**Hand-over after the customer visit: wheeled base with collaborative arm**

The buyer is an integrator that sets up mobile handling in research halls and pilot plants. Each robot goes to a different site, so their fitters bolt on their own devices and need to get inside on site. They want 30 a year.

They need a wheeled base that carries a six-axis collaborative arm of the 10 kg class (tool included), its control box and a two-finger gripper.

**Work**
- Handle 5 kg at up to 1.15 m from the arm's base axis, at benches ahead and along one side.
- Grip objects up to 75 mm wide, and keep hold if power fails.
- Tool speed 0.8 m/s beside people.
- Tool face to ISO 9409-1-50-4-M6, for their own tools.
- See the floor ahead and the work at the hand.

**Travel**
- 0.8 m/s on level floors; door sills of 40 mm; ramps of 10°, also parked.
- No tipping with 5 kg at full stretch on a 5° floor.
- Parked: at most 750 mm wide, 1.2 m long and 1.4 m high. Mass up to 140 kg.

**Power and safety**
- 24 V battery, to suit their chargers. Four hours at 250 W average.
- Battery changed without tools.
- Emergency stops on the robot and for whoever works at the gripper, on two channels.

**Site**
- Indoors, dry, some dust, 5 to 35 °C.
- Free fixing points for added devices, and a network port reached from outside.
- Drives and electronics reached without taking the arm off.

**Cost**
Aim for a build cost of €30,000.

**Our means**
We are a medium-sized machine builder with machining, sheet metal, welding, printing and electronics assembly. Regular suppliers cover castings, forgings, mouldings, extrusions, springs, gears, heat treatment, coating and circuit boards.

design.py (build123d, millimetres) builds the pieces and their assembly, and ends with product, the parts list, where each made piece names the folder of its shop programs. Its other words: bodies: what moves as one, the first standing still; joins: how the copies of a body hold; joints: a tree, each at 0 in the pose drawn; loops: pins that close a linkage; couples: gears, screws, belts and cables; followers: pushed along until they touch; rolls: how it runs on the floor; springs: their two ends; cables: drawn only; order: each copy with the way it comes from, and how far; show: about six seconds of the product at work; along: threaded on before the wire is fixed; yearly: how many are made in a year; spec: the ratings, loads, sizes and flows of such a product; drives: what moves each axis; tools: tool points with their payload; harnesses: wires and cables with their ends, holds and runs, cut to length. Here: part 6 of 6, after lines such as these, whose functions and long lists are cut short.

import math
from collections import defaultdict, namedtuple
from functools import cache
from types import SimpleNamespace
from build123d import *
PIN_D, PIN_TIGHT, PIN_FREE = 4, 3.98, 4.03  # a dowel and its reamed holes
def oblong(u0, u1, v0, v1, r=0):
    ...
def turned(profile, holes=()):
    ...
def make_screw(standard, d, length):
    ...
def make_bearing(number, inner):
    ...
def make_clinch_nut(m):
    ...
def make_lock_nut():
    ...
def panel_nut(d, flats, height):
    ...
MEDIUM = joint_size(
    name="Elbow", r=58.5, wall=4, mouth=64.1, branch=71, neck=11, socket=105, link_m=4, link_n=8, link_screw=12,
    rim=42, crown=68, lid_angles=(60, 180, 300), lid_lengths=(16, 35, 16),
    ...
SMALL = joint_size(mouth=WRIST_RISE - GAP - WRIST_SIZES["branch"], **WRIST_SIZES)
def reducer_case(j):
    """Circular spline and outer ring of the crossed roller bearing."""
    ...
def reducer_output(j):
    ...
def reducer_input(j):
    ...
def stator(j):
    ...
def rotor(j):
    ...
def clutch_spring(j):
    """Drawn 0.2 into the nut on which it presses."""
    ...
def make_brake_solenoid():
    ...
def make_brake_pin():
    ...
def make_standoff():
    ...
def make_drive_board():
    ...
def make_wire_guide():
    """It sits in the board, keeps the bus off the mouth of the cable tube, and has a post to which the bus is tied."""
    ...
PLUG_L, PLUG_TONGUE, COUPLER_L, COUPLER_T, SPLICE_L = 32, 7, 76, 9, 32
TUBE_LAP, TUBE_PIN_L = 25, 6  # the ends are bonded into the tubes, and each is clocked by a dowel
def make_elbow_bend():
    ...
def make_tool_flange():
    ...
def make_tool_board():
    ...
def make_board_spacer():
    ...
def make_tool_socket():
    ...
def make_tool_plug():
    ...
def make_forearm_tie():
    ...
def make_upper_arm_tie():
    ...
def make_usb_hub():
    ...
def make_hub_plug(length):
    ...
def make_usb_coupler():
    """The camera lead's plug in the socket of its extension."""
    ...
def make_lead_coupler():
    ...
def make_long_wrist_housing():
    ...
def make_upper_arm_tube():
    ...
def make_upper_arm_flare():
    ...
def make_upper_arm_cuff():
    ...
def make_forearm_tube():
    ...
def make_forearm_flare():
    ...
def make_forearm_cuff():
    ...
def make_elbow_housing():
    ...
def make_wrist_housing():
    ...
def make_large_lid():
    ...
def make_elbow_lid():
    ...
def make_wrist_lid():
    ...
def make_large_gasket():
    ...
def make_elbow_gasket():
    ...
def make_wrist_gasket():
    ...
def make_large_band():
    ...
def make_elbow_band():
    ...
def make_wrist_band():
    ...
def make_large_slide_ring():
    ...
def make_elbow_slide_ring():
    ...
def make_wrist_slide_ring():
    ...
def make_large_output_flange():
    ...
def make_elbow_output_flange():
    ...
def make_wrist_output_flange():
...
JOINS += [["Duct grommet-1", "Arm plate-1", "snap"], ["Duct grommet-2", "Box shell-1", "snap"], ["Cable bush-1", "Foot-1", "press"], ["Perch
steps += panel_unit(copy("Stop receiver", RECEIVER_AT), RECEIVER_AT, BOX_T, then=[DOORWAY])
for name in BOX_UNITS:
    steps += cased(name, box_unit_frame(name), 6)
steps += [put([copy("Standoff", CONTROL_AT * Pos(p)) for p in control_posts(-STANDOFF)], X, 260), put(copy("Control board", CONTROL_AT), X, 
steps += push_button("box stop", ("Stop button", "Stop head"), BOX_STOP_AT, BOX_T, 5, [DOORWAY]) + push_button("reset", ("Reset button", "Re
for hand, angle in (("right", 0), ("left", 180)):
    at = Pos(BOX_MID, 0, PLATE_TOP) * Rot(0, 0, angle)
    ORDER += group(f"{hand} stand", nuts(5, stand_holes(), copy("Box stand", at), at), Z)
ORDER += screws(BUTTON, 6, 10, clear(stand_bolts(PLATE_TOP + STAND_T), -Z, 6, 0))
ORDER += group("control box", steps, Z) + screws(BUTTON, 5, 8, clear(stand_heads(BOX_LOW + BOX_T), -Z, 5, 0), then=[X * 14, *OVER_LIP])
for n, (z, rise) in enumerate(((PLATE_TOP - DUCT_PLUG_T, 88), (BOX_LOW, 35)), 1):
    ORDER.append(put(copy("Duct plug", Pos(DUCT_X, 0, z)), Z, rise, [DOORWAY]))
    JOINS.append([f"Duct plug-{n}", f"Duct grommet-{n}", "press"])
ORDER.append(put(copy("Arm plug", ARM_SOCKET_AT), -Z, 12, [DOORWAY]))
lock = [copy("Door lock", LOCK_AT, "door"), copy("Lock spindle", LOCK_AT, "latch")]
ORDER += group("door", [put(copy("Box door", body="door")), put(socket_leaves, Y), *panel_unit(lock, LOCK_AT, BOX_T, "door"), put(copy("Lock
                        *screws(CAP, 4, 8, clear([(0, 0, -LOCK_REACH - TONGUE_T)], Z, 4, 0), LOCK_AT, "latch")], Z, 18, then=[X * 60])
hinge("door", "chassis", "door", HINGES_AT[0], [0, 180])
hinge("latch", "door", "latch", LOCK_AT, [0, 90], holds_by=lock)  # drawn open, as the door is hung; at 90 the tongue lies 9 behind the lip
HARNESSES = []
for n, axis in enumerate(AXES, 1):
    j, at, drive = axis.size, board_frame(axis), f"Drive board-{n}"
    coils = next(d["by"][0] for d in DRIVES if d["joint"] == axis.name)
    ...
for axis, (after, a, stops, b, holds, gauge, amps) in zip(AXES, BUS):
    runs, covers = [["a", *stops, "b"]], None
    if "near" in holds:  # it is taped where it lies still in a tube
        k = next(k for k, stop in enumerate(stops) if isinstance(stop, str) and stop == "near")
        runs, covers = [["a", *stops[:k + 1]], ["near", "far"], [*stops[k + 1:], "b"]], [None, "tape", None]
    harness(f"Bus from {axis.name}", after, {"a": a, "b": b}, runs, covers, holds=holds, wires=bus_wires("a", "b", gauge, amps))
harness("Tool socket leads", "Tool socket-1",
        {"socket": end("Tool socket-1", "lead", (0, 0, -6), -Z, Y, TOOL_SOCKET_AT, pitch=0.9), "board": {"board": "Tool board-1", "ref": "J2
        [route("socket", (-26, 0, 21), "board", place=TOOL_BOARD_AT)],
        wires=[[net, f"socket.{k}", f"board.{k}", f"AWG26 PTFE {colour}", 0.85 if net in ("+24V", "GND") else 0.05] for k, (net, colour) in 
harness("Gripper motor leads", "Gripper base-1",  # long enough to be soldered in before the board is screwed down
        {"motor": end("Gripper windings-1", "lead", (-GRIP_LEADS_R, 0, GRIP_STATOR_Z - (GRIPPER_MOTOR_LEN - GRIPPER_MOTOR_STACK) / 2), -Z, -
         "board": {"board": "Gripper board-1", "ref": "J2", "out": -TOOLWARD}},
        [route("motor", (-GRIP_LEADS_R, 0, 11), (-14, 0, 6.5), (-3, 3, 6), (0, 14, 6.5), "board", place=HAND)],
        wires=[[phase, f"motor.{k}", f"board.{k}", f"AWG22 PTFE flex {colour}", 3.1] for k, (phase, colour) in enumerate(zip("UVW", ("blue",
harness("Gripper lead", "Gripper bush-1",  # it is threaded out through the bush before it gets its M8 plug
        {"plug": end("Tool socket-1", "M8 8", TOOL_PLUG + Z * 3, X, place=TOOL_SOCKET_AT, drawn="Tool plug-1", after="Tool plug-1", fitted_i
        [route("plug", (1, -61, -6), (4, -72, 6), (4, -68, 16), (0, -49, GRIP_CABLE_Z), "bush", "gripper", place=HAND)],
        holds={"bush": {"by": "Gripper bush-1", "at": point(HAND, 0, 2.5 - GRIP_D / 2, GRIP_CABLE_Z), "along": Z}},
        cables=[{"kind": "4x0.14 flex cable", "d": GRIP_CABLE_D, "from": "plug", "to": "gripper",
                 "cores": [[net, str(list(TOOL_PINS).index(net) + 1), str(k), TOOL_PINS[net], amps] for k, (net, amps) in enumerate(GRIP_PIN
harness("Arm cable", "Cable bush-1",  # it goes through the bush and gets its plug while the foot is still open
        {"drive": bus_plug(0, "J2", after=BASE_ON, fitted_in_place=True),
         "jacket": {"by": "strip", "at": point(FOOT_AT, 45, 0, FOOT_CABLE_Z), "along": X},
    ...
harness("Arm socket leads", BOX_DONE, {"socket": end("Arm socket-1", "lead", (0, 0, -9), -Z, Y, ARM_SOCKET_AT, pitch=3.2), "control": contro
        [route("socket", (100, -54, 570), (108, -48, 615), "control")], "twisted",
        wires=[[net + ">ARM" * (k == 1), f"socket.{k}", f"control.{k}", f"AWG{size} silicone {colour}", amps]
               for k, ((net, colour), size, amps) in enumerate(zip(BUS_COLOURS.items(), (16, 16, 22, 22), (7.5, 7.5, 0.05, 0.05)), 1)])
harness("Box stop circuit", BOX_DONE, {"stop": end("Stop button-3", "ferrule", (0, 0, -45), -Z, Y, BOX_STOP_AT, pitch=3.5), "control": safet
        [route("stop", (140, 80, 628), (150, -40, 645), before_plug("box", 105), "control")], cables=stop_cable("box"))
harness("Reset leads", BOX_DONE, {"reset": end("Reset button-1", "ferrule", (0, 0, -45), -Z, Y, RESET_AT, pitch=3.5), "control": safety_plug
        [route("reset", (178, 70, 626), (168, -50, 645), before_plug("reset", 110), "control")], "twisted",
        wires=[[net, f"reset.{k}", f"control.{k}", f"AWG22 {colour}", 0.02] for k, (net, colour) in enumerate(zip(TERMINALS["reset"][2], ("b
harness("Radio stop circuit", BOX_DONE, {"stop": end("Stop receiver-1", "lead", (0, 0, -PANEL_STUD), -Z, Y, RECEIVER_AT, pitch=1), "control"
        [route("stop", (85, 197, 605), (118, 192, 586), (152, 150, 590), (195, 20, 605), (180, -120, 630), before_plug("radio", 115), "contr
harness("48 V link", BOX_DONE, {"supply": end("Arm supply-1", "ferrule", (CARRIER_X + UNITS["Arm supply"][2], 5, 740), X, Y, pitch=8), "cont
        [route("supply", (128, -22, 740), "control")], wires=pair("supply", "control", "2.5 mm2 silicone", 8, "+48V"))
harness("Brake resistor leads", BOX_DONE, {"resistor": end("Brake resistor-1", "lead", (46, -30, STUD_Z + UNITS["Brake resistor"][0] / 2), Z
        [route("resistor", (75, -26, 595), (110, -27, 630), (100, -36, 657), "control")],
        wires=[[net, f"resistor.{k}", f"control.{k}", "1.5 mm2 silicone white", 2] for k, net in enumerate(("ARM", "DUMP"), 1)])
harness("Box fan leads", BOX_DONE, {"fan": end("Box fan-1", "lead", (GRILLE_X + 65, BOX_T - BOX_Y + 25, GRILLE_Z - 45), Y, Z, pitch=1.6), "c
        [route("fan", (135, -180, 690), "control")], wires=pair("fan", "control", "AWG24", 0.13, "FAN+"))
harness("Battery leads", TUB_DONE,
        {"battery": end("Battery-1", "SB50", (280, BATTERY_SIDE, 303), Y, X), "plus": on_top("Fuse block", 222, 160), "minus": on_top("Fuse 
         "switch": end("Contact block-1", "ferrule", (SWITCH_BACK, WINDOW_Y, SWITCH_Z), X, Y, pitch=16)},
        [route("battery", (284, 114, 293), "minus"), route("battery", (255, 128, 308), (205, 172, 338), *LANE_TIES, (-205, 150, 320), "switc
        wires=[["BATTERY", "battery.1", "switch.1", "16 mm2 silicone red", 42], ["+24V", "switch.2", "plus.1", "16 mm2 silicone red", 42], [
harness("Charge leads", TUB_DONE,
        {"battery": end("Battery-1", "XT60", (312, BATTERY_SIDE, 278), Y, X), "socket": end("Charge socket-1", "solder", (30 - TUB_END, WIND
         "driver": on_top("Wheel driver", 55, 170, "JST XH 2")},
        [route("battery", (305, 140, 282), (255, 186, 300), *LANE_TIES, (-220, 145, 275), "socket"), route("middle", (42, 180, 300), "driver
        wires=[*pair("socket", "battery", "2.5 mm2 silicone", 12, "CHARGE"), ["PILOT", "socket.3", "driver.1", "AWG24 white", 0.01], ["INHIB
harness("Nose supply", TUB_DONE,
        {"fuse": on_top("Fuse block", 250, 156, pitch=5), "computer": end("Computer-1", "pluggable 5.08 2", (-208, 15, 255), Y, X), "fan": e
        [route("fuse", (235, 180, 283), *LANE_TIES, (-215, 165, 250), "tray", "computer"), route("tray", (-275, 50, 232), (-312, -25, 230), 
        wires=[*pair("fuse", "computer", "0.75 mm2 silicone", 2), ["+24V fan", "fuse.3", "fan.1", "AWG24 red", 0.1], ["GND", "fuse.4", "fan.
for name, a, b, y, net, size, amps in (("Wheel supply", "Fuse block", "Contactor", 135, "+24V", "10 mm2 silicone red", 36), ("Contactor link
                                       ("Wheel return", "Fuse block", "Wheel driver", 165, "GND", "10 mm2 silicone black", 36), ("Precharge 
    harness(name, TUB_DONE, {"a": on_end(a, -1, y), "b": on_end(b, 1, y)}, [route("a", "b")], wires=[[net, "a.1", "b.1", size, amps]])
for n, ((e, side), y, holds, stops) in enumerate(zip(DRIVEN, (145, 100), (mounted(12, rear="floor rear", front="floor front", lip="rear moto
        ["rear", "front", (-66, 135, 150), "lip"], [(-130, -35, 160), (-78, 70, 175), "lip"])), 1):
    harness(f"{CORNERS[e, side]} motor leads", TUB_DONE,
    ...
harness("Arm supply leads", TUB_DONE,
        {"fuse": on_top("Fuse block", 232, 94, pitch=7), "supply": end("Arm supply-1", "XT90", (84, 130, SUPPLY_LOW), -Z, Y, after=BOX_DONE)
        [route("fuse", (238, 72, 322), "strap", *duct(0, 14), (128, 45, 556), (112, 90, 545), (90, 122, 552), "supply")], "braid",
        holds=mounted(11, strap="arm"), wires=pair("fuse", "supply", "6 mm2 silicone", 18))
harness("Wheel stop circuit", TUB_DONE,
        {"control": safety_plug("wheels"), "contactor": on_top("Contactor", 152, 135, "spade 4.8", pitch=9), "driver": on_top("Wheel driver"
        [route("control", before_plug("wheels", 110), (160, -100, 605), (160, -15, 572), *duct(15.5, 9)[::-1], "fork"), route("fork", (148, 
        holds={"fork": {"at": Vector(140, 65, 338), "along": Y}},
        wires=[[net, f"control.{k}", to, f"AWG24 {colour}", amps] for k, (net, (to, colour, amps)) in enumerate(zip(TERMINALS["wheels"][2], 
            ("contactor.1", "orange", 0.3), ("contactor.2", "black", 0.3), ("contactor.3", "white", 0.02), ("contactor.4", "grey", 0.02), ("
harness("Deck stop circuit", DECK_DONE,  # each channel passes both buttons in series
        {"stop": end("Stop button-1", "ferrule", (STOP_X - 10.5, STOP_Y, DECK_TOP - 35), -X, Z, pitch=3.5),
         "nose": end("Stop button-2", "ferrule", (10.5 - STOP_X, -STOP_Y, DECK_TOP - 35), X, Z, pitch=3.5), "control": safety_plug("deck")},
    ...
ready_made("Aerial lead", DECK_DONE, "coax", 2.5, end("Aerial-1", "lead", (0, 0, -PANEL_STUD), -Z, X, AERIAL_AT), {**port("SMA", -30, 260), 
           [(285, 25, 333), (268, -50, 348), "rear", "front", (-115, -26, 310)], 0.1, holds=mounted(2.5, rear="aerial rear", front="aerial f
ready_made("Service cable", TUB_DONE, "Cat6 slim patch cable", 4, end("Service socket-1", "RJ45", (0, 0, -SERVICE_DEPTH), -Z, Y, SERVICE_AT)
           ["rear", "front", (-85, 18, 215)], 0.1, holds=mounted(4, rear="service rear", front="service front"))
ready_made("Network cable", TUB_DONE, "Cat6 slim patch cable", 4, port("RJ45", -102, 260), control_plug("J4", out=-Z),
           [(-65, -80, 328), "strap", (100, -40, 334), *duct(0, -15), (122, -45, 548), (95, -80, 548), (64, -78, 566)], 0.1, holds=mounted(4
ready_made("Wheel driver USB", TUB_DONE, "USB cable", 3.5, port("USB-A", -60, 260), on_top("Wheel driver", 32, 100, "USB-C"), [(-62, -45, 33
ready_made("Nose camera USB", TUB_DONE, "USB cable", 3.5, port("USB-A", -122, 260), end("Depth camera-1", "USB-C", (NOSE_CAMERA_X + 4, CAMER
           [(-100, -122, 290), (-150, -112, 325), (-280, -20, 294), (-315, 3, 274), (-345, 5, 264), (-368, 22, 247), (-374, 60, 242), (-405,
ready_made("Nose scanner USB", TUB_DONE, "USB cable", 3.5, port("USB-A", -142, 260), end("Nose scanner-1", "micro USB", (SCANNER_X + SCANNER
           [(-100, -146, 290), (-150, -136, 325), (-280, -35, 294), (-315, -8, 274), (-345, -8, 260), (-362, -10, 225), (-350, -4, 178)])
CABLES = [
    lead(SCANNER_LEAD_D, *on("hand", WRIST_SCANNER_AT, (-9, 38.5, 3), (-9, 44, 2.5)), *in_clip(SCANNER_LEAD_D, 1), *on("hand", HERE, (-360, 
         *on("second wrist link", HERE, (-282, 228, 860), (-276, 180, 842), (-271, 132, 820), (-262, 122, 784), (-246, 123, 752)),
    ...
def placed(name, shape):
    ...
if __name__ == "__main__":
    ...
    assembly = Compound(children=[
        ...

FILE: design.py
        *placed("Drive board", make_drive_board()),  # Drive board
        *placed("Wire guide", make_wire_guide()),  # Wire guide
        *placed("Brake solenoid", make_brake_solenoid()),  # Brake solenoid
        *placed("Brake pin", make_brake_pin()),  # Brake pin
        *placed("Large output flange", make_large_output_flange()),  # Large output flange
        *placed("Large cable tube", make_large_cable_tube()),  # Large cable tube
        *placed("Large slide ring", make_large_slide_ring()),  # Large slide ring
        *placed("Black countersunk screw M4x8", make_screw(FLUSH, 4, 8)),  # Black countersunk screw M4x8
        *placed("Cap screw M2.5x6", make_screw(CAP, 2.5, 6)),  # Cap screw M2.5x6
        *placed("Standoff", make_standoff()),  # Standoff
        *placed("Black cap screw M5x25", make_screw(CAP, 5, 25)),  # Black cap screw M5x25
        *placed("Black cap screw M5x16", make_screw(CAP, 5, 16)),  # Black cap screw M5x16
        *placed("Cap screw M3x6", make_screw(CAP, 3, 6)),  # Cap screw M3x6
        *placed("Large gasket", make_large_gasket()),  # Large gasket
        *placed("Large lid", make_large_lid()),  # Large lid
        *placed("Cap screw M3x20", make_screw(CAP, 3, 20)),  # Cap screw M3x20
        *placed("Cap screw M3x45", make_screw(CAP, 3, 45)),  # Cap screw M3x45
        *placed("Large band", make_large_band()),  # Large band
        *placed("Countersunk screw M5x16", make_screw(FLUSH, 5, 16)),  # Countersunk screw M5x16
        *placed("Upper arm flare", make_upper_arm_flare()),  # Upper arm flare
        *placed("Upper arm tube", make_upper_arm_tube()),  # Upper arm tube
        *placed("Upper arm cuff", make_upper_arm_cuff()),  # Upper arm cuff
        *placed("Tube pin", make_dowel(PIN_D, TUBE_PIN_L)),  # Tube pin
        *placed("Tube mount", make_tube_mount()),  # Tube mount
        *placed("Elbow housing", make_elbow_housing()),  # Elbow housing
        *placed("Elbow reducer case", reducer_case(MEDIUM)),  # Elbow reducer case
        *placed("Elbow reducer output", reducer_output(MEDIUM)),  # Elbow reducer output
        *placed("Elbow reducer input", reducer_input(MEDIUM)),  # Elbow reducer input
        *placed("Elbow rotor shaft", make_elbow_rotor_shaft()),  # Elbow rotor shaft
        *placed("Elbow motor can", make_elbow_motor_can()),  # Elbow motor can
        *placed("Elbow stator", stator(MEDIUM)),  # Elbow stator
        *placed("Elbow rotor", rotor(MEDIUM)),  # Elbow rotor
        *placed("Elbow clutch spring", clutch_spring(MEDIUM)),  # Elbow clutch spring
        *placed("Elbow output flange", make_elbow_output_flange()),  # Elbow output flange
        *placed("Elbow cable tube", make_elbow_cable_tube()),  # Elbow cable tube
        *placed("Elbow slide ring", make_elbow_slide_ring()),  # Elbow slide ring
        *placed("Black countersunk screw M3x8", make_screw(FLUSH, 3, 8)),  # Black countersunk screw M3x8
        *placed("Black cap screw M4x20", make_screw(CAP, 4, 20)),  # Black cap screw M4x20
        *placed("Black cap screw M4x12", make_screw(CAP, 4, 12)),  # Black cap screw M4x12
        *placed("Elbow gasket", make_elbow_gasket()),  # Elbow gasket
        *placed("Elbow lid", make_elbow_lid()),  # Elbow lid
        *placed("Cap screw M3x16", make_screw(CAP, 3, 16)),  # Cap screw M3x16
        *placed("Elbow band", make_elbow_band()),  # Elbow band
        *placed("Countersunk screw M4x12", make_screw(FLUSH, 4, 12)),  # Countersunk screw M4x12
        *placed("Elbow bend", make_elbow_bend()),  # Elbow bend
        *placed("Forearm flare", make_forearm_flare()),  # Forearm flare
        *placed("Forearm tube", make_forearm_tube()),  # Forearm tube
        *placed("Forearm cuff", make_forearm_cuff()),  # Forearm cuff
        *placed("Long wrist housing", make_long_wrist_housing()),  # Long wrist housing
        *placed("Wrist reducer case", reducer_case(SMALL)),  # Wrist reducer case
        *placed("Wrist reducer output", reducer_output(SMALL)),  # Wrist reducer output
        *placed("Wrist reducer input", reducer_input(SMALL)),  # Wrist reducer input
        *placed("Wrist rotor shaft", make_wrist_rotor_shaft()),  # Wrist rotor shaft
        *placed("Wrist motor can", make_wrist_motor_can()),  # Wrist motor can
        *placed("Wrist stator", stator(SMALL)),  # Wrist stator
        *placed("Wrist rotor", rotor(SMALL)),  # Wrist rotor
        *placed("Wrist clutch spring", clutch_spring(SMALL)),  # Wrist clutch spring
        *placed("Wrist output flange", make_wrist_output_flange()),  # Wrist output flange
        *placed("Wrist cable tube", make_wrist_cable_tube()),  # Wrist cable tube
        *placed("Wrist slide ring", make_wrist_slide_ring()),  # Wrist slide ring
        *placed("Black cap screw M3x16", make_screw(CAP, 3, 16)),  # Black cap screw M3x16
        *placed("Black cap screw M4x10", make_screw(CAP, 4, 10)),  # Black cap screw M4x10
        *placed("Wrist gasket", make_wrist_gasket()),  # Wrist gasket
        *placed("Wrist lid", make_wrist_lid()),  # Wrist lid
        *placed("Wrist band", make_wrist_band()),  # Wrist band
        *placed("Countersunk screw M3x10", make_screw(FLUSH, 3, 10)),  # Countersunk screw M3x10
        *placed("Wrist housing", make_wrist_housing()),  # Wrist housing
        *placed("Tool flange", make_tool_flange()),  # Tool flange
        *placed("Board spacer", make_board_spacer()),  # Board spacer
        *placed("Tool board", make_tool_board()),  # Tool board
        *placed("Cap screw M3x10", make_screw(CAP, 3, 10)),  # Cap screw M3x10
        *placed("Tool socket", make_tool_socket()),  # Tool socket
        *placed("Tool dowel", make_dowel(6, 14)),  # Tool dowel
        *placed("Gripper coupling", make_gripper_coupling()),  # Gripper coupling
        *placed("Button screw M6x10", make_screw(BUTTON, 6, 10)),  # Button screw M6x10
        *placed("Sensor post", make_sensor_post()),  # Sensor post
        *placed("Scanner plate", make_scanner_plate()),  # Scanner plate
        *placed("Wrist scanner", make_wrist_scanner()),  # Wrist scanner
        *placed("Button screw M3x8", make_screw(BUTTON, 3, 8)),  # Button screw M3x8
        *placed("Mast clip", make_mast_clip()),  # Mast clip
        *placed("Upper clamp", make_upper_clamp()),  # Upper clamp
        *placed("Cap screw M4x12", make_screw(CAP, 4, 12)),  # Cap screw M4x12
        *placed("Lower clamp", make_lower_clamp()),  # Lower clamp
        *placed("Cap screw M4x20", make_screw(CAP, 4, 20)),  # Cap screw M4x20
        *placed("USB hub", make_usb_hub()),  # USB hub
        *placed("USB coupler", make_usb_coupler()),  # USB coupler
        *placed("Lead saddle", make_lead_saddle()),  # Lead saddle
        *placed("Hub plug", make_hub_plug(PLUG_L)),  # Hub plug
        *placed("Scanner plug", make_hub_plug(PLUG_L / 2)),  # Scanner plug
        *placed("Lead coupler", make_lead_coupler()),  # Lead coupler
        *placed("Forearm tie", make_forearm_tie()),  # Forearm tie
        *placed("Upper arm tie", make_upper_arm_tie()),  # Upper arm tie
        *placed("Gripper housing", make_gripper_housing()),  # Gripper housing
        *placed("Lead screw", make_lead_screw()),  # Lead screw
        *placed("Crosshead", make_crosshead()),  # Crosshead
        *placed("Gripper stator", make_gripper_motor_stack()),  # Gripper stator
        *placed("Gripper rotor", make_gripper_motor_rotor()),  # Gripper rotor
        *placed("Inner ring 6001", make_bearing(6001, True)),  # Inner ring 6001
        *placed("Outer ring 6001", make_bearing(6001, False)),  # Outer ring 6001
        *placed("Inner ring 6800", make_bearing(6800, True)),  # Inner ring 6800
        *placed("Outer ring 6800", make_bearing(6800, False)),  # Outer ring 6800
        *placed("Gripper windings", make_gripper_motor_windings()),  # Gripper windings
        *placed("Encoder magnet", make_encoder_magnet()),  # Encoder magnet
        *placed("Gripper base", make_gripper_base()),  # Gripper base
        *placed("Cap screw M3x12", make_screw(CAP, 3, 12)),  # Cap screw M3x12
        *placed("Gripper spacer", make_gripper_spacer()),  # Gripper spacer
        *placed("Gripper board", make_gripper_board()),  # Gripper board
        *placed("Gripper bush", make_gripper_bush()),  # Gripper bush
        *placed("Palm plate", make_palm_plate()),  # Palm plate
        *placed("Knuckle", make_knuckle()),  # Knuckle
        *placed("Outer link", make_outer_link()),  # Outer link
        *placed("Inner link", make_inner_link()),  # Inner link
        *placed("Finger", make_finger()),  # Finger
        *placed("Finger spring", make_finger_spring()),  # Finger spring
        *placed("Pivot pin", make_dowel(PIN_D, PALM_T)),  # Pivot pin
        *placed("Stub pin", make_dowel(PIN_D, STUB_PIN_L)),  # Stub pin
        *placed("Link pin", make_dowel(PIN_D, OUTER_LINK_T)),  # Link pin
        *placed("Finger pin", make_dowel(PIN_D, FINGER_PIN_L)),  # Finger pin
        *placed("Tip pin", make_dowel(TIP_PIN_D, TIP_PIN_L)),  # Tip pin
        *placed("Fingertip", make_fingertip()),  # Fingertip
        *placed("Finger pad", make_finger_pad()),  # Finger pad
        *placed("Black button screw M4x16", make_screw(BUTTON, 4, 16)),  # Black button screw M4x16
        *placed("Black cap screw M4x35", make_screw(CAP, 4, 35)),  # Black cap screw M4x35
        *placed("Tool plug", make_tool_plug()),  # Tool plug
        *placed("Box side", make_box_side()),  # Box side
        *placed("Far box side", make_far_box_side()),  # Far box side
        *placed("Hinge pin leaf", make_hinge_pin_leaf()),  # Hinge pin leaf
        *placed("Hinge socket leaf", make_hinge_socket_leaf()),  # Hinge socket leaf
        *placed("Stud", turned(oblong(0, 2.5, 0, 15))),  # Stud
        *placed("Door cushion", make_door_cushion()),  # Door cushion
        *placed("Box shell", make_box_shell()),  # Box shell
        *placed("Wall button", make_wall_button()),  # Wall button
        *placed("Carrier", make_carrier()),  # Carrier
        *placed("Countersunk screw M5x12", make_screw(FLUSH, 5, 12)),  # Countersunk screw M5x12
        *placed("Heat plate", make_heat_plate()),  # Heat plate
        *placed("Lock nut", make_lock_nut()),  # Lock nut
        *placed("Handle", make_handle()),  # Handle
        *placed("Hatch", make_hatch()),  # Hatch
        *placed("Filter mat", make_filter_mat()),  # Filter mat
        *placed("Grille", make_grille()),  # Grille
        *placed("Box fan", make_fan(140, BOX_FAN_HOLES)),  # Box fan
        *placed("Cap screw M3x30", make_screw(CAP, 3, 30)),  # Cap screw M3x30
        *placed("Arm socket", make_arm_socket()),  # Arm socket
        *placed("Gland nut", panel_nut(20, 24, 5)),  # Gland nut
        *placed("Stop receiver", make_stop_receiver()),  # Stop receiver
        *placed("Arm supply", cased_unit("Arm supply", 10)),  # Arm supply
        *placed("Brake resistor", cased_unit("Brake resistor")),  # Brake resistor
        *placed("Control board", make_control_board()),  # Control board
        *placed("Reset button", make_stop_button()),  # Reset button
        *placed("Reset cap", make_reset_cap()),  # Reset cap
        *placed("Box stand", make_box_stand()),  # Box stand
        *placed("Clinch nut M5", make_clinch_nut(5)),  # Clinch nut M5
        *placed("Button screw M5x8", make_screw(BUTTON, 5, 8)),  # Button screw M5x8
        *placed("Duct plug", make_duct_plug()),  # Duct plug
        *placed("Arm plug", make_arm_plug()),  # Arm plug
        *placed("Door lock", make_door_lock()),  # Door lock
        *placed("Lock spindle", make_lock_spindle()),  # Lock spindle
        *placed("Box door", make_box_door()),  # Box door
        *placed("Lock tongue", make_lock_tongue()),  # Lock tongue
        *placed("Cap screw M4x8", make_screw(CAP, 4, 8)),  # Cap screw M4x8
    ])

product = {
    "name": "Wheeled base with cobot arm",
    "yearly": 30,
    "pieces": PIECES,
    "bodies": BODIES,
    "joins": JOINS,
    "joints": JOINTS,
    "couples": COUPLES,
    "loops": LOOPS,
    "followers": FOLLOWERS,
    "springs": SPRINGS,
    "drives": DRIVES,
    # Parked, it stands on 26 degrees; with 5 kg at full reach over the nose on 9, and a dead stop from 1.6 m/s at the tool would tip it.
    # So the safety unit keeps the tool under 1 m/s, and frees the wheels only while the arm is parked; they start and stop at 2 m/s2.
    "rolls": {"along": [-1, 0, 0], "wheels": [[wheel, tyre] for wheel, tyre in TYRES.items()]},
    "tools": [{"on": "Gripper housing-1", "at": point(HAND, 0, 0, (TIP_Z + TIP_END) / 2), "payload_kg": 5}],  # the gripper's rating, and all that this base allows at full reach
    "harnesses": HARNESSES,
    "cables": CABLES,
    "order": ORDER,
    "show": [{"move": {"roll": 400, "latch": 90}, "seconds": 1.5},
             {"move": {"base": 15, "shoulder": -45, "elbow": 55, "wrist 1": 85, "wrist 2": 15, "wrist 3": 60}, "seconds": 1.6},
             {"move": {"grip": 12}, "seconds": 0.9},
             {"move": {"base": 70, "shoulder": -15, "elbow": 70, "wrist 1": 55, "wrist 2": -45, "wrist 3": -30}, "seconds": 2.3},
             {"move": {"grip": 0}, "seconds": 0.9},
             {"move": {axis.name: 0 for axis in AXES}, "seconds": 2}],
    "spec": {"grams": 110000, "volts": 24},
}
